Visit report: brickworks, automatic setting line

The customer wants to replace a worn-out setting machine with a palletizing robot on its own pedestal, with a gripper that carries a row of bricks. They run the line themselves on two shifts, in abrasive clay dust, and pay for every repair. Other brickworks want the same, so plan for 300 a year.

**The work**
- Ten bricks in a row at 210 mm pitch, each up to 5 kg and 230 to 310 mm long, held by their ends. Lengths within a row differ by up to 5 mm.
- Payload 160 kg, gripper included.
- The furthest stack is 2.8 m from the robot's turning axis. There the gripper's lowest edge must work from 0.3 m below the floor to 1.1 m above it.
- Stacks stand all round, so it needs a full turn. Courses are laid lengthwise or crosswise at any of them.
- Swing at 130 deg/s; turn the gripper at 300 deg/s.
- Set rows down within 3 mm. Stack height can be 15 mm off, and bricks must not be crushed.

**Site**
- The old machine's bay leaves 1.15 x 1.6 m of floor for the base.
- At most 2.6 t as delivered, without controller, for their fork truck.
- Our standard controller stands apart and feeds 400 V servo motors. Air is 6 bar.
- Other tools must fit: tool face ISO 9409-1-125-6-M10.

**Safety and upkeep**
- No dropped bricks if air or power fails.
- If the swing runs away at full speed and load, it must be stopped mechanically.
- Any motor changed within two hours.

**Cost**
Aim for a works cost of EUR 45,000, controller excluded.

**Our means**
Machining, sheet metal, welding, plastics moulding, presswork, coating and electronics in house; foundries, forges, extruders, spring makers and drive suppliers under contract.

The designer's answer:

## What the bricks ask of the arm

Ten bricks weigh 50 kg, which leaves 110 kg for the gripper. It always hangs level, so it needs three movements in space and one turn. To keep its heading through a full turn of the base (±180°) and still lay crosswise, it must turn ±270°.

Without a balancer, the worst static case is a level arm with 160 kg. The worst dynamic case is a full-speed swing at full reach.

## Keeping the row level without motors

| Choice | Taken | Rejected, and why |
|---|---|---|
| Arm | Four driven axes; two parallelograms keep the wrist level | Six axes: two more drives of about 25 kg at the wrist add 50 × 9.81 × 1.3 = 0.64 kN m at the elbow, and cost. Gantry: it must span 5.6 m, with posts outside the bay |
| Elbow drive | On the elbow bracket | At the shoulder: saves 95 kg × 9.81 × 1.22 = 1.1 kN m, but adds a crank, a rod and their bearings, which the operator must keep up in the dust |
| Weight of the arm | Steel spring balancer | Bigger motor: 57 N m at stall instead of 32, and a bigger reducer. Gas spring: needs recharging at the operator's cost |
| Arm material | Cored ductile iron | Welded boxes: much fitting and welding, 300 times a year. Aluminium: less than half the stiffness for the same section, at a higher price per kilogram |

The lower arm is 1220 mm long and the forearm 1300 mm. The shoulder stands 390 mm out and the tool axis 280 mm beyond the wrist pivot: 3190 mm in all.

The parallelograms' short sides are 600 mm, set at 28°. At the ends of travel a link comes within 18° of its short side, which leaves a lever of 600 × sin 18° = 185 mm. All that hangs beyond the elbow turns its bracket with about 4.1 kN m, so the rear link then carries 4.1 / 0.185 = 22 kN; short sides of 400 mm would make it 33 kN.

## Four drives, two motor sizes

| Axis | Needed | Continuous / peak | Top speed |
|---|---|---|---|
| J1, swing | 7.5 kN m in a ramp | 4.5 / 10.7 kN m | 4000 rpm / 179 = 134°/s |
| J2, shoulder | 3.6 kN m static | 4.35 / 10.2 kN m | 4000 / 171 = 140°/s |
| J3, elbow | 3.5 kN m static | 4.35 / 10.2 kN m | 140°/s |
| J4, gripper | 0.49 kN m in a ramp | 0.49 / 1.2 kN m | 4500 / 78 = 346°/s |

J3 holds (160 + 80) × 9.81 × 1.3 = 3.1 kN m, plus about 0.4 for the forearm. At J4, a row 2.1 m long has 160 × 2.1² / 12 = 59 kg m², so 490 N m brings it to 300°/s in 0.63 s.

Three identical 5 kW motors and two identical reducers serve the cost aim and shorten the spares list. One arc-minute of play at J1 moves the row 0.8 mm, so all reducers are cycloidal. J1 and J4 are hollow for cables and hoses.

The J2 reducer's own bearings carry the shoulder. At the elbow, a crossed roller bearing of 210 × 380 × 40 joins lower arm and forearm opposite the reducer.

## Springs for the shoulder

About 555 kg hangs at the elbow: 555 × 9.81 × 1.22 = 6.6 kN m. Lower arm and rear link bring it to 7.8 kN m, well over the motor's 4.35.

Three nested springs pull on a 175 mm crank. With the arm level they give 28 kN on a 161 mm lever, or 4.5 kN m, and leave 3.3 to the motor. Leaning 44° back, the load is 5.4 kN m and the springs take 1.8, which leaves 3.6.

Neighbouring springs are wound in opposite hands, so coils cannot slip between each other. Acetal tubes keep the inner two from buckling.

## A full turn that still has a stop

A fixed lug and post would cost part of the circle. Instead, the turret's lug drags a slider, which meets its post 2° beyond either end of the range.

The loaded arm and its drive have an estimated 4400 kg m², which at 130°/s is 11.3 kJ, or 12.0 kJ at the drive's top 134°/s. A drive still pushing at its peak adds about 10.7 × 0.085 / 0.44 = 2.1 kJ, which makes 14.1. A steel tube of 60 × 4.5 folds at about 195 kN over 85 mm and takes 16.6 kJ; with a wall of 3.5 it would fold at 135 kN and take only 11.5. It is renewed after a crash.

## Holding ten unequal bricks

Two cylinders of 63 mm each close a jaw on five bricks. Pulling at 6 bar, one gives 1680 N, or 336 N a brick. With friction of 0.5 at both ends that holds 336 N against 49 N of weight.

Each brick has its own leaf springs, and two facing leaves give about 7 mm at that force. A single brick 5 mm shorter than the other four still gets about 140 N, which holds nearly three times its weight. Turned at 300°/s, though, an end brick pulls with 5 × 0.945 × 5.24² = 130 N outward and 49 N down, together 139 N. With a full-speed swing in the same sense it is 5 × (2.8 × 2.27² + 0.945 × 7.5²) = 338 N outward, more than even an equal brick's 336 N. The jaws' force, stroke and leaves must give every brick twice what swing and turn together ask, within the gripper's 110 kg. With the brick's weight that is 2 × 341 = 682 N, on the shortest brick too, so more than 5 × 682 = 3.4 kN a cylinder, twice what these pull. Larger cylinders, their mounts and leaves to suit have to be worked out.

The gripper floats 20 mm on four pins, and sensors report touch-down. Valves that are open without current keep the jaws shut, and a lock valve at each cylinder traps its air.

## Making 300 a year

| Pieces | Material | Process and what it asks |
|---|---|---|
| Turret, lower arm, forearm, links, elbow bracket, J1 seat | Ductile iron | Sand cast, milled; mostly 1.2° draft and 3 mm stock |
| Wrist body | Aluminium A356 | Cast, milled; each kilogram here costs 12.8 N m at J3 |
| Pedestal | Steel S235 | Sawn, cut or folded, then welded; seat pad faced afterwards |
| Motor guards, flat covers | Steel S235 | Laser cut; the guards folded and welded |
| Link, wrist and crank pins, tool flange | 42CrMo4 | Turned |
| Balancer tube | Steel S235 | Trunnions welded on, then bore honed |
| Balancer springs; gripper leaves | Spring steel | Coiled, shot-peened and preset; laser cut |
| Gripper frame | Steel S235, 2 to 2.5 mm tube | Welded; rail seats milled in one set-up |
| Jaws | Aluminium 6063 | Sawn from angle, drilled |
| Battery and valve boards | FR4 | Etched, populated |

Motors, reducers, bearings, cylinders, valves and linear guides are bought. So are the input gears, whose hardened flanks must be ground.

## Cables that turn, air that does not twist

Cables rise through J1's hollow centre. One bundle follows the rear link to the J3 motor; the other follows the lower arm and runs inside the forearm.

At J4, ±270° over half a metre of hose would be 540° a metre. A rotary union with four air passages and a slip ring carries air and signals instead.

## Building and repairing it

1. Anchor the floor plate, then fit pedestal, J1 unit and J1 motor.
2. Add turret, J2 drive and lower arm.
3. Build the elbow with its drive and forearm on the bench and hang it. Pin the rear link, wrist and front rod.
4. Fit gripper, valves and cables.
5. Pin the balancer with the arm 11° back, where it is shortest, then close the covers. A jacking screw takes the springs' load off the crank pin.

Each motor comes off with its plugs and four screws, once any guard is off and the arm is propped. Link and wrist bearings are sealed. Each reducer has a grease nipple and an outlet plug.

## Check against the brief

| Target | Verdict |
|---|---|
| 160 kg payload | Met on static torque at both ends of travel: J2 needs at most 3.6 and J3 3.5 of 4.35 kN m. Not shown that the gripper keeps to 110 kg: add up its parts, larger cylinders included, then weigh the first |
| 2.8 m reach | Met: 3.19 m |
| Heights at 2.8 m | Met: 0.88 m below the floor to 1.34 m above, where 0.3 and 1.1 are asked |
| Full turn, any laying direction | Met: ±180° and ±270° |
| 130 and 300°/s | Met by the drives: 134 and 346°/s available; the motors' rms torque over a work cycle, and so their heat, is still to be worked out |
| Brick lengths, 5 mm spread | Lengths met: jaws 225 to 325 mm; at 230 mm the cylinder's end of stroke leaves about 5 × 48 = 240 N a brick, ample at rest. Spread not met: a short end brick can slip out in a full-speed turn, and any end brick when a swing adds to it |
| Stack 15 mm off | The 20 mm float takes a stack 15 mm high. To reach one 15 mm low as well, the arm must aim lower and stop within the float once the sensors report: the approach speed for that has to be worked out. That no brick is crushed is to be tested |
| Rows within 3 mm | To be tested |
| Base area | Met: 1.02 × 1.43 m, in 1.15 × 1.6 |
| 2.6 t | Met: 2.28 t |
| Tool face, 400 V, 6 bar | Met: six M10 on a 125 mm circle; 400 V motors; bought air parts rated for 10 bar, but for the valve bank and hoses, whose rating must still be specified |
| Grip without air or power | Provided for; holding time to be tested |
| Runaway stop | Not met: the tube takes 16.6 kJ, 18% more than the 14.1 of swing and drive, but the shoulder can't hold the arm in such a stop. A crash test must also show that lug, slider and post bear the 195 kN |
| Dust; motor in two hours | To be tested; how long reducers and bearings last on two shifts must be worked out |
| EUR 45,000 | Not costed; shared drives, iron castings and the spring balancer serve it |

Points still open:
- J1's ramp and its emergency stop load its 4.9 kN m reducer to 1.5 times its rating; the drive's peak would make it 2.2 times. At their peaks the other three reducers see 2.1 to 2.5 times theirs. The supplier must confirm all of these.
- A swing ramp tilts the J2 reducer with about 10.5 of its permitted 11 kN m. That is too close for an estimate: it must be reckoned again with weighed parts, and the ramp eased if it exceeds 11. An emergency stop at the drive's peak would go beyond that, so the controller brakes J1 with no more than the ramp's 7.5 kN m before it cuts the amplifiers. From full speed this takes 4400 × 2.27 / 7500 = 1.3 s, against 0.9 at the peak. The supplier must confirm anything above it, and what J1's brake does alone if power fails. The runaway stop puts 195 × 0.44 = 86 kN m on the turret. Most of it tilts the same bearings, far beyond their 11; the shoulder must be made to hold the arm in it, and how has to be worked out.
- The springs reach about 760 to 835 MPa at the forward end of travel, so they are shot-peened and preset. Their fatigue life isn't shown; the spring maker must work it out, and wire or coils change if it falls short.
- The J2 and J3 buffers hold a drive that pushes with its continuous torque, not with its peak, and not a full-speed crash. Both joints need stops that hold these too, and lack them: the travel that such stops take, and dogs and seats to match, have to be worked out.
- The conduit at the shoulder bends tighter than advised with the arm right back, and the air hose through J1 twists 235° a metre against the usual 225. Their makers must allow this, or both need a longer free run before release.

Three changes are still due before release: the jaws' grip, a shoulder that holds in a runaway stop, and the stops of J2 and J3. The model that follows has none of these.

design.py (build123d, millimetres) builds the pieces and their assembly, and ends with product, the parts list, where each made piece names the folder of its shop programs. Its other words: bodies: what moves as one, the first standing still; joins: how the copies of a body hold; joints: a tree, each at 0 in the pose drawn; stops: copies that meet at the end of a range; loops: pins that close a linkage; couples: gears, screws, belts and cables; followers: pushed along until they touch; springs: their two ends; order: each copy with the way it comes from, and how far; show: about six seconds of the product at work; stands: false if it is held, hung or bolted down; mounted: what a wall, door or bench holds; pushed: stays until it is moved on; yearly: how many are made in a year; spec: the ratings, loads, sizes and flows of such a product; drives: what moves each axis; tools: tool points with their payload; unit: two parts of one bought reducer or screw; harnesses: wires and cables with their ends, holds and runs, cut to length. Part 1 of 6:

FILE: design.py
"""Four-axis palletizing robot on its pedestal, with a row gripper for bricks."""

import functools
import math
from typing import NamedTuple

from build123d import *


X, Y, Z = Vector(1, 0, 0), Vector(0, 1, 0), Vector(0, 0, 1)

SHOULDER_X, SHOULDER_Z = 390, 365  # from J1, and over the turret's foot
LOWER_ARM, FOREARM, WRIST_X = 1220, 1300, 280
HORN, HORN_RISE = 600, 28  # short sides of both parallelograms
J1_POSE, J2_POSE, J3_POSE, J4_POSE = 23, 76, -43, -21
J1_RANGE, J2_RANGE, J3_RANGE, J4_RANGE = (-180, 180), (-44, 100), (-126, 10), (-270, 270)

# Shop practice
DRAFT, STOCK, LEAD_IN, EDGE_BREAK, PLAY = 1.2, 3, 0.5, 0.4, 0.04
TIGHT, SNUG, SEAL_PRESS = 0.05, 0.02, 0.2  # interference of bushes, of bearing rings and of rubber-cased seals
PITCH = {3: 0.5, 4: 0.7, 5: 0.8, 6: 1, 8: 1.25, 10: 1.5, 12: 1.75, 16: 2, 20: 2.5, 24: 2}  # ISO 261; M24 x 2 is the rod end's
GREASE_PORT, GREASE_OUTLET, AIR_PORT, UNION_THREAD, JACK_THREAD = (10, 1), (12, 1.5), (9.728, 0.907), (16, 1), (24, 1.5)  # diameter and pitch; the air ports are ISO 228 G1/8
CLEARANCE = {3: 3.4, 4: 4.5, 5: 5.5, 6: 6.6, 8: 9, 10: 11, 12: 13.5, 16: 17.5, 20: 22}  # ISO 273
CAP_HEAD = {3: (5.5, 2.5), 4: (7, 3), 5: (8.5, 4), 6: (10, 5), 8: (13, 6), 10: (16, 8), 12: (18, 10), 16: (24, 14), 20: (30, 17)}  # ISO 4762: head, key

# Pedestal; heights from the top of the floor plate
FLOOR_PLATE = (1020, 1430, 30)
FRAME_X, FRAME_Y, FRAME_CORNER = 490, 535, 60
SKID, SKID_X, SKID_EARTH_Y = (150, 100, 10), 410, 255
LEG, LEG_AT, LEG_TOP, LEG_CAP_T = (120, 120, 8), SKID_X, 577, 15
CHANNEL, DECK_BEAM = (200, 100, 6), (60, 100, 5)
DECK_T, PAD_T, PAD_SKIM, DECK_HOLE = 10, 20, 2, 610
DECK_Z = LEG_TOP + LEG_CAP_T + CHANNEL[1]
SEAT_Z = DECK_Z + DECK_T + PAD_T - PAD_SKIM
FOOT, FOOT_Y, FOOT_PITCH = (80, 160, 30), 240, 90
BRACE_W, BRACE_TOP, BRACE_FOOT_X = 60, (380, 445), 200
CABINET, CABINET_AT = (300, 300, 200), (185, -484, 435)
STRUT_T, STRUT_PITCH, STRUT_LEAN = 10, 230, 150
STAND_T, CONNECTOR_Y, SOCKET_Z, STAND_CLAMP_Z = 6, 560, 75, 130

# J1's stop; heights from the deck. The turret's lug drags a slider until one of its rubber rings meets the frame, 2 degrees beyond either end of the range.
# In a runaway the steel tube behind the ring folds at 195 kN through 85 mm, which stops the loaded arm from full speed at full reach, with its drive still pushing
STOP_X, STOP_Y, STOP_FRAME, STOP_TRAVEL = -440, 135, (70, 80, 90), 85
STOP_BAR_D, STOP_BAR_Z, STOP_RING, CRUSH_TUBE, CRUSH_DISC_T = 35, 43, (60, 15), (60, 4.5, 120), 4
STOP_SLIDER, STOP_ROOM, STOP_CHEEK, STOP_TOOTH, STOP_LIFT = (112, 108), (90, 87), 27, (56, 40, 140), 1
CRUSH_L = CRUSH_TUBE[2] + 2 * CRUSH_DISC_T
STOP_GAP = STOP_FRAME[2] + 2 * (STOP_TRAVEL + STOP_RING[1] + CRUSH_L)

# J1; heights from the motor's face
J1_FACE = 590
SEAT_D, SEAT_UNDER, SEAT_TOP, SEAT_CIRCLE = 760, SEAT_Z - J1_FACE, 172, 660
J1_BARREL, J1_FLANGE, J1_CASE_CIRCLE, J1_CARRIER_CIRCLE, J1_OUTPUT = 440, 520, 485, 280, 225
J1_TUBE, J1_HUB, J1_PILOT, J1_GEAR_Z, J1_GEAR_W = 110, 130, 160, 54, 25
MODULE, BACKLASH = 2, 0.12
J1_TEETH, J1_UNIT_RATIO = (30, 144), 37.34
J1_OFFSET = MODULE * sum(J1_TEETH) / 2

# The drive that J2 and J3 share; lengths from the motor's face
MOTOR = dict(square=174, length=355, pilot=114.3, circle=200, screw=12, flange=20, shaft=35, out=79, key=(10, 8, 50))
SMALL_MOTOR = dict(square=130, length=230, pilot=110, circle=145, screw=8, flange=14, shaft=24, out=50, key=(8, 7, 28))
COLLAR, KEY_START = 10, 17
RV_BARREL, RV_FLANGE, RV_CASE_CIRCLE, RV_CARRIER_CIRCLE, RV_PILOT = 296, 346, 324, 170, 100
RV_WALL, RV_SEAT, RV_OUTPUT, RV_RATIO = 30, 90, 147, 171
J2_FACE, J3_FACE, BOLT_RING = -182, -225, 35
DOME_R, HUB_WALL = 137, 25
GUARD_T, GUARD_W, GUARD_NOSE, GUARD_SEAM, GUARD_TAIL, GUARD_L = 3, 234, 96, 128, 236, 376
GUARD_PLATE_T, SHORT_HOOD, NOSE_SCREW = 4, 314, (-40, 120)

# Turret
SKIRT_R, SKIRT_H, TURRET_FLOOR, FLOOR_STOCK = 292, 85, 30, 2
TOWER_OUT, TOWER_IN, TOWER_WALL, COVER_FACE = -230, -130, 16, -234
DRUM_R, DRUM_BORE_R, DRUM_FACE = 205, 183, -240
TRUNNION, TRUNNION_BEARING, TRUNNION_SPAN, BLOCK = (-370, 215), (30, 62, 25), 135, (120, 36, 80)
BUFFER, BUFFER_AT, OUTLET = (50, 20), (555, 20, 215), (-142, 322)
BACK_BUFFER_AT = (268, 6, 180)  # the crank meets it 3 degrees behind the range of J2
COVER_T, HAND_COVER_T, POST_Y = 3, 6, 198

# Arms and links
ARM_NEAR, ARM_FAR, ARM_HALF, ARM_WALL, ARM_CHAMFER = J2_FACE + RV_OUTPUT, 165, 85, 15, 46
ARM_HUB_R, HEAD_R, HEAD_NEAR, HEAD_FAR = 170, 205, 90, 215
ARM_MARK_X, ARM_MARK_Y = 200, ARM_NEAR - 5  # the pad for the zero mark of J2
FOREARM_HUB_R, FOREARM_HALF, FOREARM_WALL, FOREARM_FACE = 172, 75, 10, -(J3_FACE + RV_OUTPUT)
ELBOW_BEARING, ELBOW_CIRCLES, ELBOW_SPIGOT, ELBOW_BORE = (210, 380, 40), (240, 340), 5, 198
PLATE_OUT, PLATE_IN = -179, -135  # faces of the horns and of the elbow bracket
LINK_Y, LINK_HALF, FORK_HALF, SLOT_HALF = (PLATE_OUT + PLATE_IN) / 2, 46, 47, 27
LINK_LOW, LINK_HIGH, LINK_CLAMP = 76, 218, 345
LINK_BEARING, LINK_PIN_D, LINK_CAP, LINK_CIRCLE = (35, 62, 36), 45, (114, 10), 92
ROD_Y, ROD_HALF, ROD_BEARING, ROD_PILOT, ROD_CIRCLE = -102, 16, (25, 47, 12), 44, 72
DOG, DOG_ANGLE, DOG_R, DOG_Y, OVERRUN = (50, 36), 158, 208, -110, 3  # a dog on the forearm meets a buffer beyond either end of the range of J3

# Spring balancer: it takes 4500 of the 7800 N m that the level arm and 160 kg ask of J2
BALANCER_Y, CRANK, CAN_D, CAN_WALL, CAN_REAR, CAN_FRONT, CAN_CAP = 65, 175, 220, 12, -215, 535, 12
PISTON_ROD_D, PISTON_ROD, ROD_END, PISTON_T, CRANK_PIN_D, CRANK_FACE = 35, 720, 48, 20, 25, 125
SPRINGS = {name: dict(wire=wire, outer=outer, active_coils=coils, free_length=free, hand=hand) for name, wire, outer, coils, free, hand in (("outer", 22, 190, 14.5, 900, "right"), ("middle", 16, 132, 20.5, 880, "left"), ("inner", 11, 88, 29.5, 845, "right"))}
SPRING_SEATS = {"outer": (0, 10), "middle": (4, 14), "inner": (8, 20)}  # steps on the piston and on the head
SPRING_GUIDES = {"middle": (143, 4, 400), "inner": (97, 3, 390)}  # the tube that keeps it from buckling: diameter, wall, length
GUIDE_COLLAR, SEAT_RING_T, ACETAL_PLAY = (3, 6), 10, 0.5  # how far a guide's collar stands out, and its thickness; the ring that holds it; room to grow by 50 K
ROD_BUSH, ROD_WIPER, GUIDE_BAND, CAN_LID, TRUNNION_SEAT = (39, 50), (45, 7), (10, 1.55), 12, (25, 5)

# Wrist; heights from its pivot
CHEEK_IN, CHEEK_OUT, WRIST_BEARING, WRIST_PIN_D, WRIST_CIRCLE = 82, 120, (50, 90, 28), 60, 82
WRIST_BOSS, WRIST_CIRCLIP = 37, (93.5, 3)  # depth of the forearm's bosses; groove and thickness of DIN 472 90 x 3
HOUSING_R, HOUSING_TOP, HOUSING_FOOT, SEAL_COVER_T, SEAL_COVER_SUNK = 115, -60, -182, 43, 15
GEAR_COVER_T, GEAR_FLOOR, J4_GEAR_Z, J4_GEAR_W = 24, -104, -86, 20
J4_TEETH, J4_UNIT_RATIO = (25, 32, 60), 32.54
IDLER_Y = MODULE * sum(J4_TEETH[1:]) / 2
J4_OFFSET = IDLER_Y + MODULE * sum(J4_TEETH[:2]) / 2
J4_BARREL, J4_FLANGE, J4_CASE_CIRCLE, J4_CARRIER_CIRCLE, J4_SEAT, J4_OUTPUT = 160, 196, 180, 105, -150, -208
J4_SLEEVE, J4_BORE, J4_HUB = 56, 50, 70
SWIVEL_D, SWIVEL_H, SWIVEL_HUB, TORQUE_PIN, TORQUE_PIN_X = 70, 60, 15, (8, 50), -58  # the rotary union on the sleeve's end
TOOL_FACE, TOOL_D, TOOL_CIRCLE, TOOL_PILOT, TOOL_RECESS = -235, 160, 125, 80, 8  # ISO 9409-1-125-6-M10
PANEL_Y, PANEL_T = -225, 8
BOX, BOX_AT, BOX_LID = (260, 160, 90), (208, 285), 20
VALVES_AT, REGULATOR_AT, SWITCH_AT, HORN_WINDOW, PANEL_WINDOW = (95, -68), (358, -15), (353, 265), (280, 40), (245, 150)

# Gripper for a row of ten bricks, each 230 to 310 long and up to 5 kg; heights from the top of its upper plate
SPACER_TUBE, SPACER_L, SPACER_FLANGE = (100, 8), 223, 12
SPACER_BEVEL, SPACER_SPIGOT = 7, 3  # the tube's bevelled ends are welded through, on spigots of the flanges that centre it and back the roots
UPPER_PLATE, LOWER_PLATE, LOWER_TOP = (350, 520, 12), (344, 620, 20), -130
GUIDE_AT, GUIDE_D, GUIDE_HOUSING, GUIDE_SEAT, FLOAT = (137, 215), 25, 90, 32, 20
GUIDE_BUSH, GUIDE_PLAY, GUIDE_FOOT_SUNK = (28, 15), 0.05, 12.5  # a bush at either end of a housing: the 500 N m of a full-speed swing put 1.7 kN on each
GUIDE_WASHER, DAMPER = (56, 6), (59, 3)
BEAM, BEAM_X, BEAM_L, BEAM_BOLT_Y = (50, 100, 2), 140, 1700, 290
CROSS, CROSS_L, CROSS_PITCH, BEARER = (60, 60, 2.5), 510, 600, (50, 50, 2.5)
RAIL_L, RAIL_SEAT = 220, (30, 8)
BEAM_TOP = LOWER_TOP - LOWER_PLATE[2]
CROSS_TOP = BEAM_TOP - BEAM[1]
CROSS_FOOT = CROSS_TOP - CROSS[1]
RAIL_TOP, GUIDE_H = CROSS_FOOT - RAIL_SEAT[1], 30
JAW, JAW_L, JAW_Y, JAW_TOP = (150, 80, 8), 1048, 525, RAIL_TOP - GUIDE_H
FIXED_X, MOVING_X, JAW_TRAVEL, ON_BRICK = 145, -222, (0, 100), 88
BEARER_X = BEAM_X - (BEAM[0] + BEARER[0]) / 2
CYLINDER_X, CYLINDER_Z = BEARER_X - BEARER[0] / 2, -293
CYLINDER_PLATE, CYLINDER_GUSSET, GUSSET_Y = (104, 10), (BEARER[0] + BEAM[0] - 4, 32, 5), 46
ROD_OUT, ROD_THREAD, ROD_THREAD_L = 37, (16, 1.5), 32  # WH, KK and A of ISO 15552, bore 63
COUPLER_NUT, COUPLER_L, COUPLER_SET = (ROD_THREAD[0], 24, 8, ROD_THREAD[1]), 66, 4  # the coupler sets the shut jaw 4 mm either way
LUG_X = CYLINDER_X - ROD_OUT - JAW_TRAVEL[1] - COUPLER_SET - COUPLER_NUT[2] - COUPLER_L
LUG, LUG_GUSSET_T = (54, 56, CYLINDER_Z - JAW_TOP + 18, 6), 4  # width, foot, height, sheet
FINGER, FINGER_TOP, FINGER_COUNT, FINGER_BAR, PAD = (135, 1.5), JAW_TOP - 27, 5, (30, 6), (200, 40, 20)
FIXED_FINGER_T, FINGER_STOP = 2, (100, 6)
LOCK_VALVE, LOCK_VALVE_Y = (40, 60, 80), 600

# Cable clamps, DIN 3015: bore, height of the bore, pitch of the screws, width
BIG_CLAMP, SMALL_CLAMP = (31, 40, 60, 30), (21, 21, 36, 20)
BRIDGE_T, BRIDGE_PITCH = 6, 122
BOARD, BOARD_HOLES, BOARD_POST = (190, 80, 1.6), (140, 40), 40
CELLS, CELL_PEGS = [(-45, y) for y in (-27, -9, 9, 27)], [(2.75, 6), (49.25, -6)]  # Keystone 2460


def polar(r, angle, at=(0, 0)):
    return at[0] + r * math.cos(math.radians(angle)), at[1] + r * math.sin(math.radians(angle))


def ring(d, count, start=0.0, at=(0, 0)):
    return [polar(d / 2, start + 360 * k / count, at) for k in range(count)]


def grid(w, h, at=(0, 0)):
    return sorted({(at[0] + i * w / 2, at[1] + j * h / 2) for i in (-1, 1) for j in (-1, 1)})


def on_x(x, spots):
    return [Vector(x, u, v) for u, v in spots]


def on_y(y, spots):
    return [Vector(u, y, v) for u, v in spots]


def on_z(z, spots):
    return [Vector(u, v, z) for u, v in spots]


def frame(at, z_dir, x_dir=None):
    return Plane(at, x_dir=x_dir or (Y if abs(Vector(z_dir).X) > 0.9 else X), z_dir=z_dir).location


def across(spot, y, way=Y, turn=0):
    """A frame whose z axis lies across the arm's plane; turn is counted from +x toward +z."""
    u, v = polar(1, turn)
    return frame((spot[0], y, spot[1]), way, (u, 0, v))


CENTRE = [(0, 0)]
SHOULDER, REAR_HORN, FRONT_HORN = (SHOULDER_X, SHOULDER_Z), polar(HORN, 180 - HORN_RISE), polar(HORN, HORN_RISE)
TURRET_HORN = polar(HORN, 180 - HORN_RISE, SHOULDER)
ARM_RISE = 90 - J2_POSE
ELBOW = polar(LOWER_ARM, ARM_RISE, SHOULDER)
WRIST = polar(FOREARM, J3_POSE, ELBOW)
CRANK_AT = polar(CRANK, ARM_RISE + 90, SHOULDER)
BALANCER_L = math.dist(TRUNNION, CRANK_AT)
PISTON_AT = BALANCER_L - ROD_END - PISTON_ROD
SPRING_FITTED = CAN_FRONT - CAN_CAP - PISTON_AT

# Frames of the links
PLATFORM = FINGER[0] - FINGER_TOP + SPACER_L - TOOL_FACE - WRIST[1] - J1_OUTPUT - J1_FACE
AT_BASE = Pos(0, 0, PLATFORM) * Rot(0, 0, -J1_POSE)
AT_SEAT = AT_BASE * Pos(0, 0, J1_FACE)
AT_TURRET = Pos(0, 0, PLATFORM + J1_FACE + J1_OUTPUT)


def in_plane(spot, rise=0, y=0):
    return AT_TURRET * Pos(spot[0], y, spot[1]) * Rot(0, -rise, 0)


AT_ARM, AT_LINK = in_plane(SHOULDER, ARM_RISE), in_plane(TURRET_HORN, ARM_RISE, LINK_Y)
AT_BRACKET, AT_FOREARM, AT_WRIST = in_plane(ELBOW), in_plane(ELBOW, J3_POSE), in_plane(WRIST)
AT_ROD = in_plane(polar(HORN, HORN_RISE, ELBOW), J3_POSE, ROD_Y)
AT_CAN = AT_TURRET * frame((TRUNNION[0], BALANCER_Y, TRUNNION[1]), (CRANK_AT[0] - TRUNNION[0], 0, CRANK_AT[1] - TRUNNION[1]), Y)
AT_J1 = AT_SEAT * Pos(J1_OFFSET, 0, 0) * Rot(0, 0, -90)
AT_J2 = AT_TURRET * across(SHOULDER, J2_FACE, turn=90)
AT_J3 = AT_BRACKET * across((0, 0), J3_FACE)
AT_J4 = AT_WRIST * Pos(WRIST_X, 0, 0)
AT_J4_MOTOR = AT_J4 * frame((0, J4_OFFSET, HOUSING_TOP + GEAR_COVER_T), -Z)
AT_TOOL = AT_J4 * Rot(0, 0, J4_POSE)
AT_GRIPPER = AT_TOOL * Pos(0, 0, TOOL_FACE - SPACER_L)
AT_PANEL = AT_WRIST * across((0, 0), PANEL_Y, -Y)
AT_BOX = AT_PANEL * Pos(*BOX_AT, PANEL_T)
AT_CABINET = AT_BASE * frame(CABINET_AT, -Y)

# Hole patterns that two pieces share
FOOT_SPOTS = grid(2 * SKID_X - SKID[0] - FOOT[0], 2 * FOOT_Y)
ANCHORS = [s for y in (-410, 0, 410) for s in grid(560, 0, (0, y))]  # for the site's M20 anchors
FLOOR_SCREWS = [s for at in FOOT_SPOTS for s in grid(0, FOOT_PITCH, at)]
SEAT_SCREWS, J1_CASE_SCREWS, J1_CARRIER_SCREWS = ring(SEAT_CIRCLE, 8, 11.25), ring(J1_CASE_CIRCLE, 16, 11.25), [s for a in range(-50, 51, 20) for s in ring(J1_CARRIER_CIRCLE, 2, a)]
J1_GEAR_SCREWS, J1_TUBE_SCREWS = ring(158, 6), ring(140, 4, 45)
RV_CASE_SCREWS, RV_CARRIER_SCREWS = ring(RV_CASE_CIRCLE, 16, 11.25), ring(RV_CARRIER_CIRCLE, 12, 15)
MOTOR_SCREWS, SMALL_MOTOR_SCREWS = ring(MOTOR["circle"], 4, 45), ring(SMALL_MOTOR["circle"], 4, 45)
J1_PORTS, RV_PORTS, J4_PORTS = [(-150, 0)], [(108, 0)], [polar(57, 20)]  # grease goes in on the motor's side of each reducer
J1_DRAIN, J4_DRAIN_Z, J4_DRAIN_ANGLE, HUB_DRAIN, HUB_DRAIN_ANGLE, HUB_CAP = polar(140, 110), -202, 45, 12.5, 240, 18  # and comes out beyond it, at J2 and J3 in front of the hub's sealing cap
GUARD_PLATE_SCREWS, GUARD_SCREWS, HOOD_SCREWS = grid(80, 196), [(-60, 22), (60, 22)], [(12 - GUARD_SEAM, 90), (12 - GUARD_SEAM, 340)]
ELBOW_INNER_SCREWS, ELBOW_OUTER_SCREWS = (ring(d, 12, 15) for d in ELBOW_CIRCLES)
ELBOW_COVER_SCREWS, HUB_COVER_SCREWS = ring(386, 6, 30), ring(236, 6, 30)
TURRET_COVER_SCREWS = [(x, z) for x in (-198, -40, 118) for z in (120, 263)]
OUTLET_SCREWS = grid(108, 62, OUTLET)
J4_CASE_SCREWS, J4_CARRIER_SCREWS, J4_GEAR_SCREWS = ring(J4_CASE_CIRCLE, 8, 22.5), ring(J4_CARRIER_CIRCLE, 6, 15), ring(86, 6)
SEAL_COVER_SCREWS, TOOL_SCREWS, TOOL_DOWEL = ring(214, 4, 0), ring(TOOL_CIRCLE, 6, 30), [(TOOL_CIRCLE / 2, 0)]
GEAR_COVER_SCREWS = [(x, y) for x in (-78, 78) for y in (0, 100, 200)] + [polar(78, a) for a in (240, 300)]
PANEL_SCREWS = [(200, -45), (310, -45), (200, 50), (355, 165)]
BOX_SCREWS, LID_SCREWS, VALVE_SCREWS, REGULATOR_SCREWS, SWITCH_SCREWS = grid(180, 110), grid(226, 126), grid(0, 96, (40, 0)), grid(28, 0, (0, 32)), grid(0, 90)
GUIDE_SPOTS, HOUSING_SCREWS, BEAM_BOLTS = grid(2 * GUIDE_AT[0], 2 * GUIDE_AT[1]), ring(46, 6), grid(2 * BEAM_X, 2 * BEAM_BOLT_Y)
CROSS_YS = [s * JAW_Y + k * CROSS_PITCH / 2 for s in (-1, 1) for k in (-1, 1)]
CARRIAGE_X = MOVING_X + JAW[0] / 2
RAIL_X = CARRIAGE_X + JAW_TRAVEL[1] / 2
RAIL_SCREWS, CARRIAGE_SCREWS, JAW_BLOCK_SCREWS = [(x, 0) for x in (-90, -30, 30, 90)], grid(50, 32), grid(40, 0)
CYLINDER_SCREWS, LUG_SCREWS = grid(56.5, 56.5), grid(32, 34, (0, -LUG[1] / 2))  # ISO 15552, bore 63
FINGER_PITCH = JAW_L / FINGER_COUNT
FINGER_XS = [(k + 0.5) * FINGER_PITCH - JAW_L / 2 for k in range(FINGER_COUNT)]
FINGER_SCREWS, LOCK_VALVE_SCREWS = [s for x in FINGER_XS for s in grid(100, 0, (x, -FINGER_BAR[0] / 2))], grid(0, 76)
BLOCK_SCREWS, SPACER_SCREWS, JACK_SCREWS = grid(92, 0), ring(140, 6), ring(96, 6, 45)
EAR_SCREWS = [s for ear in grid(220, 860) for s in grid(36, 36, ear)]

# Holes by which the router's table holds the castings and the deck
TOOLING_D = 6.6
SEAT_TOOLING, TURRET_TOOLING = ring(580, 8, 33.75), [polar(222, a) for a in (0, 25, 75, 100, 125, 155, 205, 340)]
ARM_TOOLING = [polar(147, a) for a in (200, 260, 320)] + [(985, -70), (985, 70)]
TOOLING_BOSS_D, TOOLING_BOSS_Y = 16, 66  # flat starts for the drill on the lower arm's slope
FOREARM_TOOLING = [(-50, 230), (130, 130), (1205, 85), (1215, -5)]
LINK_TOOLING = [(x, z) for u, z in ((120, 115), (LINK_CLAMP, 160)) for x in (u, LOWER_ARM - u)]
WRIST_TOOLING = [(125, -50), (125, 50), (WRIST_X - 78, 150), (WRIST_X + 78, 150)]
HORN_TOOLING = [(185, 10), (350, -30), (345, 110), (270, 105)]
DECK_TOOLING = grid(600, 560)  # under the seat pad, whose weld they vent
ROD_TOOLING = [(x, 0) for x in (70, 130, FOREARM - 130, FOREARM - 70)]

# Where the cable clamps stand: x along the cable, z away from the face
TURRET_CLAMPS = [across((0, 370), -150, turn=90), across((190, 190), POST_Y, turn=40)]
ARM_CLAMPS = [across((330, 0), ARM_FAR + 2), across((930, 0), HEAD_FAR)]
LINK_CLAMPS = [across((x, (LINK_LOW + LINK_HIGH) / 2), -LINK_HALF, -Y) for x in (LINK_CLAMP, LOWER_ARM - LINK_CLAMP)]
BRACKET_CLAMP = across((-243, 202), PLATE_OUT - 4, -Y, -42)
TURRET_EARTH = across((-30, 300), TOWER_OUT + TOWER_WALL)
STAND_CLAMP = across((0, STAND_CLAMP_Z), -BIG_CLAMP[1], turn=90)
PANEL_CLAMPS = [frame((x, 335, 0), -Z, Y) for x in (165, 325)]
GRIPPER_CLAMP, SIDE_TIE = frame((-25, -100, LOWER_TOP), Z, -Y), (158, 0)
DISTRIBUTOR, DISTRIBUTOR_AT, DISTRIBUTOR_SCREWS, DISTRIBUTOR_PORTS = (60, 40, 92), (-45, -265), grid(40, 0), [(0, 26 + 18 * k) for k in range(4)]
SENSOR, SENSOR_GAP, SENSOR_SCREWS, POST, POST_SCREWS = (26, 40, 12), 2, grid(18, 0, (0, -8)), (40, 165, 6), grid(20, 0, (0, -40))
POST_SLOT = 3  # the sensor's gap is set by this much either way
SENSOR_POSTS = [Pos(-UPPER_PLATE[0] / 2 - SENSOR_GAP - SENSOR[2] + POST[2], y, LOWER_TOP) * Rot(0, 0, 90) for y in (-160, -60)]
ON_POST = frame((0, POST[2], -LOWER_TOP - 12), -Y)
J3_BUFFERS = [Rot(0, -(DOG_ANGLE + end + way * OVERRUN), 0) * frame((DOG_R, DOG_Y, way * (DOG[1] / 2 + BUFFER[1])), Z * -way) for end, way in zip(J3_RANGE, (-1, 1))]
ARM_DRAIN, FOREARM_DRAIN = (Rot(0, -HUB_DRAIN_ANGLE, 0) * frame((r, y + HUB_DRAIN, 0), X) for r, y in ((ARM_HUB_R + 1, ARM_NEAR), (FOREARM_HUB_R + 1, -FOREARM_FACE)))


# ---------------------------------------------------------------- sketches
def outline(*corners):
    """A polygon of corners (u, v), or (u, v, radius) where they are round."""
    points, edges, arcs = [Vector(c[0], c[1]) for c in corners], [], []
    for k, corner in enumerate(corners):
        p = points[k]
        a, b = (points[k - 1] - p).normalized(), (points[(k + 1) % len(points)] - p).normalized()
        r, half = corner[2] if len(corner) > 2 else 0, math.radians(a.get_angle(b)) / 2
        arcs.append((p + a * (r / math.tan(half)), p + (a + b).normalized() * (r / math.sin(half) - r), p + b * (r / math.tan(half))) if r else (p,))
    for before, arc in zip(arcs[-1:] + arcs, arcs):
        if (before[-1] - arc[0]).length > 1e-6:
            edges.append(Edge.make_line(before[-1], arc[0]))
        if len(arc) == 3:
            edges.append(Edge.make_three_point_arc(*arc))
    face = Face(Wire(edges))
    return face if face.normal_at().Z > 0 else outline(*corners[::-1])


def rect(u0, u1, v0, v1, r=0):
    return outline((u0, v0, r), (u1, v0, r), (u1, v1, r), (u0, v1, r))


def centred(w, h, r=0, at=(0, 0)):
    return rect(at[0] - w / 2, at[0] + w / 2, at[1] - h / 2, at[1] + h / 2, r)


def disc(r, at=(0, 0)):
    return Face(Wire.make_circle(r, Plane(origin=(*at, 0))))


def belt(*circles, inset=0):
    """The outline that a belt takes anticlockwise round circles (u, v, radius); a negative radius is a hollow."""
    circles = [(Vector(u, v), r - inset) for u, v, r in circles]
    normals = [math.degrees(math.atan2((b - a).Y, (b - a).X) - math.acos((r - s) / (b - a).length)) for (a, r), (b, s) in zip(circles, circles[1:] + circles[:1])]
    edges = []
    for k, (c, r) in enumerate(circles):
        sweep_by = (normals[k] - normals[k - 1]) % 360 - (360 if r < 0 else 0)
        edges.append(Edge.make_three_point_arc(*(c + polar(r, normals[k - 1] + sweep_by * f) for f in (0, 0.5, 1))))
        after, s = circles[(k + 1) % len(circles)]
        edges.append(Edge.make_line(c + polar(r, normals[k]), after + polar(s, normals[k])))
    return Face(Wire(edges))


def sector(r0, r1, a0, a1, corner=8):
    with BuildSketch() as sketch:
        Circle(r1)
        Circle(r0, mode=Mode.SUBTRACT)
        Polygon((0, 0), polar(2 * r1, a0), polar(2 * r1, a1), align=None, mode=Mode.INTERSECT)
        fillet(sketch.vertices(), corner)
    return sketch.face()


def octagon(flats):
    return outline(*ring(flats / math.cos(math.pi / 8), 8, 22.5))


def chamfered(profile):
    """Corners (radius, z), or (radius, z, chamfer), as plain points."""
    points = []
    for k, corner in enumerate(profile):
        p = Vector(*corner[:2])
        near = [Vector(*profile[(k + i) % len(profile)][:2]) for i in (-1, 1)]
        points += [p + (q - p).normalized() * corner[2] for q in near] if len(corner) > 2 else [p]
    return [(p.X, p.Y) for p in points]


def gear_outline(teeth):
    """Involute teeth of 20 degrees, the first on +x."""
    pitch = MODULE * teeth / 2
    base, root, tip = pitch * math.cos(math.radians(20)), pitch - 1.25 * MODULE, pitch + MODULE
    involute = lambda r: math.tan(a := math.acos(min(base / r, 1))) - a
    half = lambda r: math.degrees((math.pi * MODULE / 2 - BACKLASH) / (2 * pitch) + involute(pitch) - involute(r))
    radii, edges, step = [max(base, root) + (tip - max(base, root)) * f for f in (0, 0.12, 0.35, 0.65, 1)], [], 360 / teeth
    for a in (k * step for k in range(teeth)):
        for way in (-1, 1):
            edges.append(Edge.make_spline([Vector(polar(r, a + way * half(r))) for r in radii]))
            if base > root:
                edges.append(Edge.make_line(polar(root, a + way * half(root)), polar(base, a + way * half(base))))
        edges.append(Edge.make_three_point_arc(*(polar(tip, a + way * half(tip)) for way in (-1, 0, 1))))
        edges.append(Edge.make_three_point_arc(*(polar(root, a + b) for b in (half(root), step / 2, step - half(root)))))
    return Face(Wire(edges))


# ---------------------------------------------------------------- features
class Feature(NamedTuple):
    """What a feature asks of the machines."""

    kind: str
    spots: list
    along: Vector
    sizes: dict


FEATURES = []


def note(kind, spots=(), along=Z, **sizes):
    FEATURES.append(Feature(kind, [Vector(s) for s in spots], Vector(along), sizes))


def prism(sketch, z0, z1, mode=Mode.ADD):
    extrude(Pos(0, 0, z0) * sketch, z1 - z0, dir=Z, mode=mode)


def drafted(sketch, z0, z1, edge=0, draft=DRAFT):
    """A sketch raised from z0 to z1, narrowing by the draft, its far edge rounded."""
    with BuildPart() as body:
        extrude(sketch, abs(z1 - z0), dir=Z)
    solid = body.solid()
    if draft:
        solid = solid.draft([f for f in solid.faces() if abs(f.normal_at().Z) < 0.5], Plane.XY, draft)
    if edge:
        solid = solid.fillet(edge, solid.faces().sort_by(Axis.Z)[-1].edges())
    return Pos(0, 0, z0) * (solid if z1 > z0 else solid.mirror(Plane.XY))


def slab(sketch, y0, y1, edge=0, draft=DRAFT):
    """The same across the arm's plane: the sketch is in (x, z)."""
    return Plane.XZ.location * drafted(sketch, -y0, -y1, edge, draft)


def parted(sketch, y0, y1, edge=0):
    """A slab with draft to both sides of y = 0."""
    return slab(sketch, 0, y0, edge).fuse(slab(sketch, 0, y1, edge))


def spun(profile, at=Location()):
    """A solid of revolution from corners (radius, z, fillet)."""
    return at * Solid.revolve(Plane.XZ * outline(*profile), 360, Axis.Z)


def rod(at, along, d, length):
    return Solid.make_cylinder(d / 2, length, Plane(at, z_dir=along))


def turned(*profile):
    """Revolves corners (radius, z, chamfer) about z."""
    note("turned", profile=chamfered(profile))
    revolve(Plane.XZ * outline(*chamfered(profile)), Axis.Z)


def cut_at(spots, along, *steps, point=0):
    """Cuts a stepped hole, (diameter, depth) for each step, at every spot."""
    profile, last = [(0, 0)], 0
    for d, depth in steps:
        profile, last = profile + [(d / 2, last), (d / 2, depth)], depth
    cutter = spun(profile + [(0, last + point)])
    add([Plane(s, z_dir=along).location * cutter for s in spots], mode=Mode.SUBTRACT, clean=False)


def drilled(spots, along, d, depth, through=True, reamed=False):
    note("hole", spots, along, d=d, depth=depth, through=through, reamed=reamed)
    cut_at(spots, along, (d, depth + 0.5 * (reamed and not through)), point=0.3 * d * (not through))


def cleared(spots, along, size, depth, sunk=0):
    """Clearance holes for screws, with a counterbore if the head is sunk."""
    drilled(spots, along, CLEARANCE[size], depth)
    if sunk:
        bored(spots, along, CAP_HEAD[size][0] + (1 if size < 8 else 2), sunk)


def tap_drill(size, pitch):
    return round(20 * (size - pitch)) / 20


def tapped(spots, along, size, depth, through=0):
    """Threads; a size that isn't coarse comes with its pitch, and through is the wall that the tap drill passes, if it does."""
    size, pitch = size if isinstance(size, tuple) else (size, PITCH[size])
    pilot = through or depth + 3 * pitch
    note("thread", spots, along, d=size, pitch=pitch, depth=depth, pilot=pilot, through=bool(through))
    cut_at(spots, along, (size, depth), *([(tap_drill(size, pitch), pilot)] if pilot > depth else []))


def bored(spots, along, d, depth, cored=0, start=0, fit=False, floor=0):
    """A milled bore from start to depth; cored is what is open already, floor the opening in a cast floor. A fit has a lead-in."""
    note("bore", spots, along, d=d, depth=depth, cored=cored, start=start, fit=fit)
    if floor:
        note("face", [Vector(s) + along * depth for s in spots], along, d=d - 30, inner=floor, stock=STOCK)
    mouth = [(d / 2 + LEAD_IN, start), (d / 2, start + LEAD_IN)] if fit else [(d / 2, start)]
    cutter = spun([(0, start), *mouth, (d / 2, depth), (0, depth)])
    add([Plane(s, z_dir=along).location * cutter for s in spots], mode=Mode.SUBTRACT, clean=False)


def faced(spots, along, d, inner=0, stock=STOCK):
    """Takes the stock off a round or ring face; the spots lie on the finished face."""
    note("face", spots, along, d=d, inner=inner, stock=stock)
    cutter = spun([(inner / 2, -stock - 1), (d / 2, -stock - 1), (d / 2, 0), (inner / 2, 0)])
    add([Plane(s, z_dir=along).location * cutter for s in spots], mode=Mode.SUBTRACT, clean=False)


def bored_in_line(spots, along, d, depth):
    """One tool finishes every seat of this size in one pass, from this side."""
    note("line", spots, along, d=d, depth=depth)


def led_in(spots, along, d):
    """The lead-in of a seat that is bored from its other end."""
    note("lead-in", spots, along, d=d, start=0, fit=True)
    add([Solid.make_cone(d / 2 + LEAD_IN, d / 2 - LEAD_IN, 2 * LEAD_IN, Plane(s, z_dir=along)) for s in spots], mode=Mode.SUBTRACT, clean=False)


def back_faced(spots, along, d, depth):
    """Spot faces on the far side of a wall, cut through its holes."""
    note("back face", spots, along, d=d, depth=depth)
    add([rod(Vector(s) + along * depth, along, d, STOCK + 1) for s in spots], mode=Mode.SUBTRACT, clean=False)


def spigot(spots, along, d, height):
    """Finishes a spigot and its lead-in; the spots lie on its end."""
    note("spigot", spots, along, d=d, depth=height)
    cutter = spun([(d / 2 - LEAD_IN, 0), (d / 2 + 1, 0), (d / 2 + 1, height), (d / 2, height), (d / 2, LEAD_IN)])
    add([Plane(s, z_dir=along).location * cutter for s in spots], mode=Mode.SUBTRACT, clean=False)


def sided(a, b, along, depth):
    """Mills the stock off an upright face from a to b with the side of the cutter, which runs on the left."""
    a, b = Vector(a), Vector(b)
    note("side", [a, b], along, depth=depth)
    sweep_of_cutter = belt((0, 10, 10), ((b - a).length, 10, 10))
    extrude(Plane(a, x_dir=b - a, z_dir=-along) * sweep_of_cutter, depth, dir=along, mode=Mode.SUBTRACT)


def grooved(spots, along, d, bore, start, width):
    """A circlip groove, DIN 472."""
    note("groove", spots, along, d=d, bore=bore, start=start, width=width)
    add([rod(Vector(s) + along * start, along, d, width) for s in spots], mode=Mode.SUBTRACT, clean=False)


def plate(sketch, t, *windows):
    """The flat part of a sheet piece, on z = 0."""
    sketch = sketch.cut(*windows).face() if windows else sketch
    note("plate", sketch=sketch, t=t)
    extrude(sketch, t, dir=Z)


def flange(a, b, height, t):
    """Folds a flange up on the right of the edge from a to b; the inner radius is t, so its outside lies 2 t beyond the edge."""
    a, b = Vector(a), Vector(b)
    way = (b - a).normalized()
    note("flange", [a, b], way.cross(Z), height=height)
    section = outline((0, 0), (2 * t, 0, 2 * t), (2 * t, height), (t, height), (t, t, t), (0, t))
    extrude(Plane(a, x_dir=way.cross(Z), z_dir=-way) * section, (b - a).length, dir=way)


def box_tube(section, length, bevel=0):
    """Hollow section along z, about its middle; a bevel shortens the +y side of the +z end."""
    w, h, wall = section
    note("sawn", section=dict(type="box", w=w, h=h, wall=wall, r=2 * wall), ends=(-length / 2, length / 2), bevel=bevel)
    prism(centred(w, h, 2 * wall), -length / 2, length / 2 + h * bool(bevel))
    prism(centred(w - 2 * wall, h - 2 * wall, wall), -length / 2, length / 2 + h, Mode.SUBTRACT)
    if bevel:
        split(bisect_by=Plane((0, 0, length / 2), z_dir=(0, *polar(1, 90 - bevel))), keep=Keep.BOTTOM)


def flat_bar(w, h, length, stock=0):
    """Along z, about its middle; stock is milled off its -y face."""
    note("sawn", section=dict(type="rect", w=w, h=h + stock), ends=(-length / 2, length / 2), centre=[0, -stock / 2, 0])
    prism(centred(w, h), -length / 2, length / 2)


def round_bar(d, z0, z1):
    note("sawn", section=dict(type="round", d=d), ends=(z0, z1))
    prism(disc(d / 2), z0, z1)


def round_tube(d, wall, z0, z1):
    note("sawn", section=dict(type="tube", d=d, wall=wall), ends=(z0, z1))
    prism(disc(d / 2), z0, z1)
    prism(disc(d / 2 - wall), z0, z1, Mode.SUBTRACT)


def toothed(teeth, z0, z1):
    prism(Face(disc(MODULE * teeth).outer_wire(), [gear_outline(teeth).outer_wire()]), z0, z1, Mode.SUBTRACT)


def tip_radius(teeth):
    return MODULE * (teeth / 2 + 1)


def moved(place, spots):
    return [(place * Pos(s)).position for s in spots]


def pointing(place, way=Z):
    return (place * Pos(way)).position - place.position


def shifted(spots, by):
    return [(u + by[0], v + by[1]) for u, v in spots]


def clamp_threads(place, clamp=BIG_CLAMP, through=0):
    tapped(moved(place, on_z(0, grid(0, clamp[2]))), pointing(place, -Z), 6, through or 12, through)


# ---------------------------------------------------------------- castings
def drive_dome():
    """The cast dome that carries a J2 or J3 motor, in the drive's frame."""
    return spun([(0, -STOCK), (DOME_R - 2, -STOCK, 10), (DOME_R, BOLT_RING - STOCK, 4), (177, BOLT_RING - STOCK, 2), (178, BOLT_RING + 14), (0, BOLT_RING + 14)])


def drive_room():
    r = RV_BARREL / 2 - STOCK
    return spun([(0, -10), (52, -10), (53, RV_WALL), (119, RV_WALL, 4), (121, 63), (r - 1, 63), (r, RV_SEAT + 6), (0, RV_SEAT + 6)])


def drive_seats(place):
    """Seats of a motor, its guard and the reducer's case."""
    at, axis = lambda z, spots=CENTRE: moved(place, on_z(z, spots)), pointing(place)
    faced(at(0), axis, 2 * DOME_R + 4, 96)
    faced(at(BOLT_RING), axis, 360, 2 * DOME_R + 14)
    bored(at(RV_WALL + 1), -axis, MOTOR["pilot"], RV_WALL + STOCK + 1.2, 104)
    led_in(at(0), axis, MOTOR["pilot"])
    faced(at(RV_SEAT), -axis, RV_FLANGE + 12, RV_BARREL - 12)
    bored(at(RV_SEAT), -axis, RV_BARREL, 30, RV_BARREL - 8, fit=True, floor=226)
    cleared(at(BOLT_RING, RV_CASE_SCREWS), axis, 12, RV_SEAT - BOLT_RING)
    tapped(at(0, MOTOR_SCREWS), axis, 12, 18)  # blind, so that no grease passes the O-ring
    tapped(at(0, RV_PORTS), axis, GREASE_PORT, 12, RV_WALL + 4)
    tapped(at(0, GUARD_PLATE_SCREWS), axis, 6, 12)


def hub_drain(place):
    """The way of the old grease from the bore of a hub to a plug in its rim."""
    tapped([place.position], pointing(place, -Z), GREASE_OUTLET, 14, math.hypot(place.position.X, place.position.Z) - RV_PILOT / 2 + 0.5)


def lug_seat(spot):
    """Seat of the bearing in which a pin of the rear link runs."""
    _, outer, width = LINK_BEARING
    top = on_y(PLATE_IN + 2, [spot])
    faced(top, -Y, 100)
    bored(top, -Y, outer - 8, PLATE_IN - PLATE_OUT + 4)
    bored(top, -Y, outer - SNUG, width + 6, outer - 8, fit=True)
    grooved(top, -Y, outer + 3, outer, 3.85, 2.15)


def horn_seat():
    """Seat of a pin of the front rod."""
    t = PLATE_IN - PLATE_OUT
    faced(on_y(PLATE_IN, [FRONT_HORN]), -Y, 112)
    bored(on_y(PLATE_IN, [FRONT_HORN]), -Y, ROD_PILOT, t + 1, fit=True)
    tapped(on_y(PLATE_IN, ring(ROD_CIRCLE, 8, 0, FRONT_HORN)), -Y, 8, 18, t)


def seat_casting():
    r, top, under = SEAT_D / 2, SEAT_TOP + STOCK, SEAT_UNDER - STOCK
    with BuildPart() as seat:
        add(spun([(0, -STOCK), (236, -STOCK, 12), (239, under, 6), (r, under), (r - 1, SEAT_TOP - 2, 3), (272, SEAT_TOP - 2), (270, top), (0, top)]))
        add(drafted(belt((150, -60, 45), (242, -58, 36), (256, -30, 30), (256, 30, 30), (242, 58, 36), (150, 60, 45)), under + 1, -STOCK, 3))
        add(spun([(0, -10), (52, -10), (53, 40, 4), (212, 40, 8), (J1_BARREL / 2 - STOCK, top + 1), (0, top + 1)]), mode=Mode.SUBTRACT)
        add(spun([(0, 41), (82, 41, 15), (82, 118, 25), (0, 118)], Pos(J1_OFFSET, 0, 0)), mode=Mode.SUBTRACT)
    return seat.part


def make_j1_seat():
    motor = Pos(J1_OFFSET, 0, 0) * Rot(0, 0, -90)
    with BuildPart() as seat:
        add(seat_casting())
        faced(on_z(0, CENTRE), Z, 604, 96)
        faced(on_z(SEAT_UNDER, CENTRE), Z, SEAT_D + 4, DECK_HOLE - 2)
        bored(on_z(0, [(J1_OFFSET, 0)]), Z, 70, 42)
        bored(on_z(0, [(J1_OFFSET, 0)]), Z, MOTOR["pilot"], 6, 70, fit=True)
        faced(on_z(SEAT_TOP, CENTRE), -Z, 550, J1_BARREL - 12)
        bored(on_z(SEAT_TOP, CENTRE), -Z, J1_BARREL, 46, J1_BARREL - 10, fit=True)
        bored(on_z(0, CENTRE), Z, J1_TUBE + 6, 41, 104)
        bored(on_z(40, CENTRE), -Z, 165 + PLAY, 18, J1_TUBE, fit=True)  # G7: the gear bearing comes in on the reducer's input, and its standing outer ring slides home
        bored(on_z(40, CENTRE), -Z, 150, 33, J1_TUBE, start=18, fit=True)
        faced(on_z(SEAT_TOP - 4, SEAT_SCREWS), -Z, 34, stock=2)
        cleared(on_z(SEAT_TOP - 4, SEAT_SCREWS), -Z, 16, SEAT_TOP - 4 - SEAT_UNDER)
        drilled(on_z(SEAT_TOP - 2, SEAT_TOOLING), -Z, TOOLING_D, SEAT_TOP - SEAT_UNDER + 2)
        tapped(on_z(SEAT_TOP, J1_CASE_SCREWS), -Z, 12, 24)
        tapped(moved(motor, on_z(0, MOTOR_SCREWS)), Z, 12, 24)
        tapped(moved(motor, on_z(0, GUARD_PLATE_SCREWS)), Z, 6, 12)
        tapped(on_z(0, J1_PORTS), Z, GREASE_PORT, 12, 40)
    return seat.part

def turret_casting():
    side = [(-437, 60, 22), (-395, 55, 30), (-300, 7, 30), (300, 7, 30), (588, 145, 25), (588, SHOULDER_Z, 20), (270, 524, 14), (220, 490, 70), (-28, 490, 40), (-165, 378, 30), (-195, 368, 30), (-300, 305, 60), (-437, 285, 25)]
    room = [(-417, 85, 15), (-280, 32, 20), (285, 32, 20), (566, 162, 12), (566, 215, 10), (535, 215, 10), (480, 158, 120), (290, 158, 120), (170, 290, 60), (170, 470, 15), (-22, 470, 25), (-156, 361, 40), (-295, 285, 40), (-417, 267, 15)]
    drum = across(SHOULDER, 0)
    back, floor = J2_FACE + RV_SEAT, J2_FACE + BOLT_RING + 12
    with BuildPart() as turret:
        add(spun([(0, -STOCK), (190, -STOCK), (194, 1), (SKIRT_R, 1, 3), (SKIRT_R, 62, 12), (SKIRT_R - 24, SKIRT_H, 12), (0, SKIRT_H)]))
        add(drafted(rect(260, 455, -50, 50, 12), 2, 38, 5))
        add([slab(outline(*side), PLATE_IN, TOWER_OUT, 10), slab(outline(*side), PLATE_IN, TOWER_IN)])  # the mould parts on the back of the horn
        add(slab(outline((-218, 100, 14), (138, 100, 14), (138, 283, 14), (-69, 283, 6), (-69, 372, 16), (-218, 372, 16)), PLATE_IN, COVER_FACE, 3))
        add(slab(belt((*TURRET_HORN, 55), (-195, 350, 20), (60, 440, 45)), PLATE_IN, PLATE_OUT, 6))
        add(slab(outline((-190, 420, 10), (-45, 510, 25), (-20, 545, 25), (-62, 610, 18), (-115, 568, 50), (-182, 580, 10)), PLATE_OUT - 1, PLATE_OUT + 9, 6, 8), mode=Mode.SUBTRACT)
        add(slab(disc(46, TURRET_HORN), PLATE_IN - 1, PLATE_IN + 2 + STOCK))
        add(spun([(0, DRUM_FACE), (DRUM_R - 2, DRUM_FACE, 6), (DRUM_R + 1, PLATE_IN), (DRUM_R, back - 1, 6), (RV_FLANGE / 2 + 3, back - 1), (RV_FLANGE / 2 + 2, back + STOCK), (0, back + STOCK)], drum))
        add(slab(outline((240, 9), (300, 9), (586, 146, 20), (586, 330), (240, 250)), PLATE_IN, back - 4))
        add(slab(centred(40, 24, 4, (SHOULDER_X, SHOULDER_Z + DRUM_R - 4)), PLATE_IN, back - 2, 2))  # J2's zero mark stands on it
        add(slab(outline((235, 10), (300, 10), (585, 147, 15), (585, BUFFER_AT[2] + 5, 9), (524, BUFFER_AT[2] + 5, 9), (511, 164, 30), (300, 64, 60), (235, 64)), PLATE_IN, 150))
        add(slab(outline((-436, 62, 12), (-395, 57), (-300, 9), (-235, 9), (-235, 88), (-436, 108, 12)), PLATE_IN, 222))
        add(drafted(rect(-480, TRUNNION[0], BALANCER_Y - 85, BALANCER_Y + 85, 35), 20, 120), mode=Mode.SUBTRACT)
        add(AT_TURRET.inverse() * AT_CAN * rod((0, 0, CAN_REAR), Z, CAN_D + 8, -CAN_REAR), mode=Mode.SUBTRACT)  # a hollow under the balancer
        add(drafted(disc(SKIRT_R - 44).intersect(rect(-300, 300, TOWER_IN + 2, 300)).face(), SKIRT_H + 20, TURRET_FLOOR + FLOOR_STOCK), mode=Mode.SUBTRACT)
        add(drafted(centred(56, 58, 12, BACK_BUFFER_AT[:2]), TURRET_FLOOR, BACK_BUFFER_AT[2]))
        add(slab(outline(*room), TOWER_IN + 8, TOWER_OUT + TOWER_WALL, 6), mode=Mode.SUBTRACT)
        for way in (-1, 1):  # seats of the balancer
            add(drafted(centred(BLOCK[0] + 4, BLOCK[1] + 4, 8, (TRUNNION[0], BALANCER_Y + way * TRUNNION_SPAN)), 80, TRUNNION[1] - BLOCK[2] / 2 + STOCK))
        add(slab(centred(90, 40, 12, (0, 370)), TOWER_OUT + 5, -150, 3))
        add(slab(belt((190, 190, 46), (110, 40, 20), (190, 40, 20)), POST_Y - 22, POST_Y, 3))
        add(spun([(0, DRUM_FACE - 1), (DRUM_BORE_R + 2, DRUM_FACE - 1), (DRUM_BORE_R - 1, floor, 3), (0, floor)], drum), mode=Mode.SUBTRACT)
        add(slab(rect(150, 330, 172, 240, 12), TOWER_OUT + TOWER_WALL + 2, -150, 0, 0), mode=Mode.SUBTRACT)  # cable way to the J2 motor
        add(across(SHOULDER, J2_FACE) * drive_dome())
        add(across(SHOULDER, J2_FACE) * drive_room(), mode=Mode.SUBTRACT)
        add([slab(s, COVER_FACE - 1, TOWER_OUT + TOWER_WALL + 1, 0, 3) for s in (rect(-180, 100, 136, 247, 20), disc(26, OUTLET))], mode=Mode.SUBTRACT)
        add(rod((0, 0, -10), Z, J1_PILOT - 2 * STOCK, 50), mode=Mode.SUBTRACT)
    return turret.part


def make_turret():
    pads = [(TRUNNION[0], BALANCER_Y + way * TRUNNION_SPAN) for way in (-1, 1)]
    with BuildPart() as turret:
        add(turret_casting())
        faced(on_z(0, CENTRE), Z, 394, J1_PILOT - 12)
        drilled(on_z(0, TURRET_TOOLING), Z, TOOLING_D, TURRET_FLOOR + 3)
        bored(on_z(0, CENTRE), Z, J1_PILOT, TURRET_FLOOR + 3, J1_PILOT - 2 * STOCK, fit=True)
        cleared(on_z(0, J1_CARRIER_SCREWS), Z, 16, TURRET_FLOOR + 3)
        back_faced(on_z(0, J1_CARRIER_SCREWS), Z, 26, TURRET_FLOOR)
        tapped(on_z(TURRET_FLOOR + FLOOR_STOCK, [J1_DRAIN]), -Z, GREASE_OUTLET, 14, TURRET_FLOOR + FLOOR_STOCK)
        drive_seats(across(SHOULDER, J2_FACE, turn=90))
        lug_seat(TURRET_HORN)
        faced(on_z(TRUNNION[1] - BLOCK[2] / 2, [(x + k * 24, y) for x, y in pads for k in range(-2, 3)]), -Z, 50)
        tapped(on_z(TRUNNION[1] - BLOCK[2] / 2, [s for pad in pads for s in shifted(BLOCK_SCREWS, pad)]), -Z, 16, 26)
        faced([BUFFER_AT], -Z, BUFFER[0] + 14)
        tapped([BUFFER_AT, BACK_BUFFER_AT], -Z, 10, 18)
        tapped(on_y(COVER_FACE, TURRET_COVER_SCREWS), Y, 6, 12, TOWER_OUT + TOWER_WALL - COVER_FACE)
        tapped(on_y(COVER_FACE, OUTLET_SCREWS), Y, 6, 9)
        tapped([TURRET_EARTH.position], -Y, 6, 9)
        for place in TURRET_CLAMPS:
            clamp_threads(place)
    return turret.part


def arm_beam(wall=0):
    """The lower arm's cranked box with its chamfered waist; with a wall, the room inside it."""
    near, far, half, x0, x1 = ARM_NEAR + 4 + wall, ARM_FAR - 2 - wall, ARM_HALF - wall, 60, LOWER_ARM - 60
    plan = outline((x0, near), (770, near, 200), (1035 - wall / 4, HEAD_NEAR + 3 + wall, 80), (x1, HEAD_NEAR + 3 + wall), (x1, HEAD_FAR - 4 - wall), (880, HEAD_FAR - 4 - wall, 150), (750, far, 150), (x0, far))
    side = outline((0, -half), (800, -half, 500), (LOWER_ARM, -half - 100), (LOWER_ARM, half + 100), (800, half, 500), (0, half))
    scoop = outline((270, 8), (350, -ARM_CHAMFER / math.sqrt(2) - wall, 160 + wall), (665, -ARM_CHAMFER / math.sqrt(2) - wall, 120 + wall), (730, 8))
    with BuildPart() as beam:
        add([drafted(plan, 0, 200), drafted(plan, 0, -200)])
        add(slab(side, -100, 300, 0, 0), mode=Mode.INTERSECT)
        fillet([e for e in beam.edges() if e.bounding_box().size.X > 10 and abs(e.center().Z) > 50], 6 if wall else 10)
        for y, u in ((ARM_NEAR + 4, -1), (ARM_FAR - 2, 1)):
            for v in (-1, 1):
                extrude(Plane((0, y, v * ARM_HALF), x_dir=X, z_dir=X.cross(Vector(0, u, v))) * scoop, 90, both=True, mode=Mode.SUBTRACT)
    return beam.part


def crank_slot(wall=0):
    """Where the balancer's rod swings in the lower arm's hub."""
    return drafted(rect(-240, 85 + wall, BALANCER_Y - 24 - wall, BALANCER_Y + 24 + wall, 10), 240, 30 - wall) - rod((0, 0, 0), Y, 2 * (122 - wall), 140)
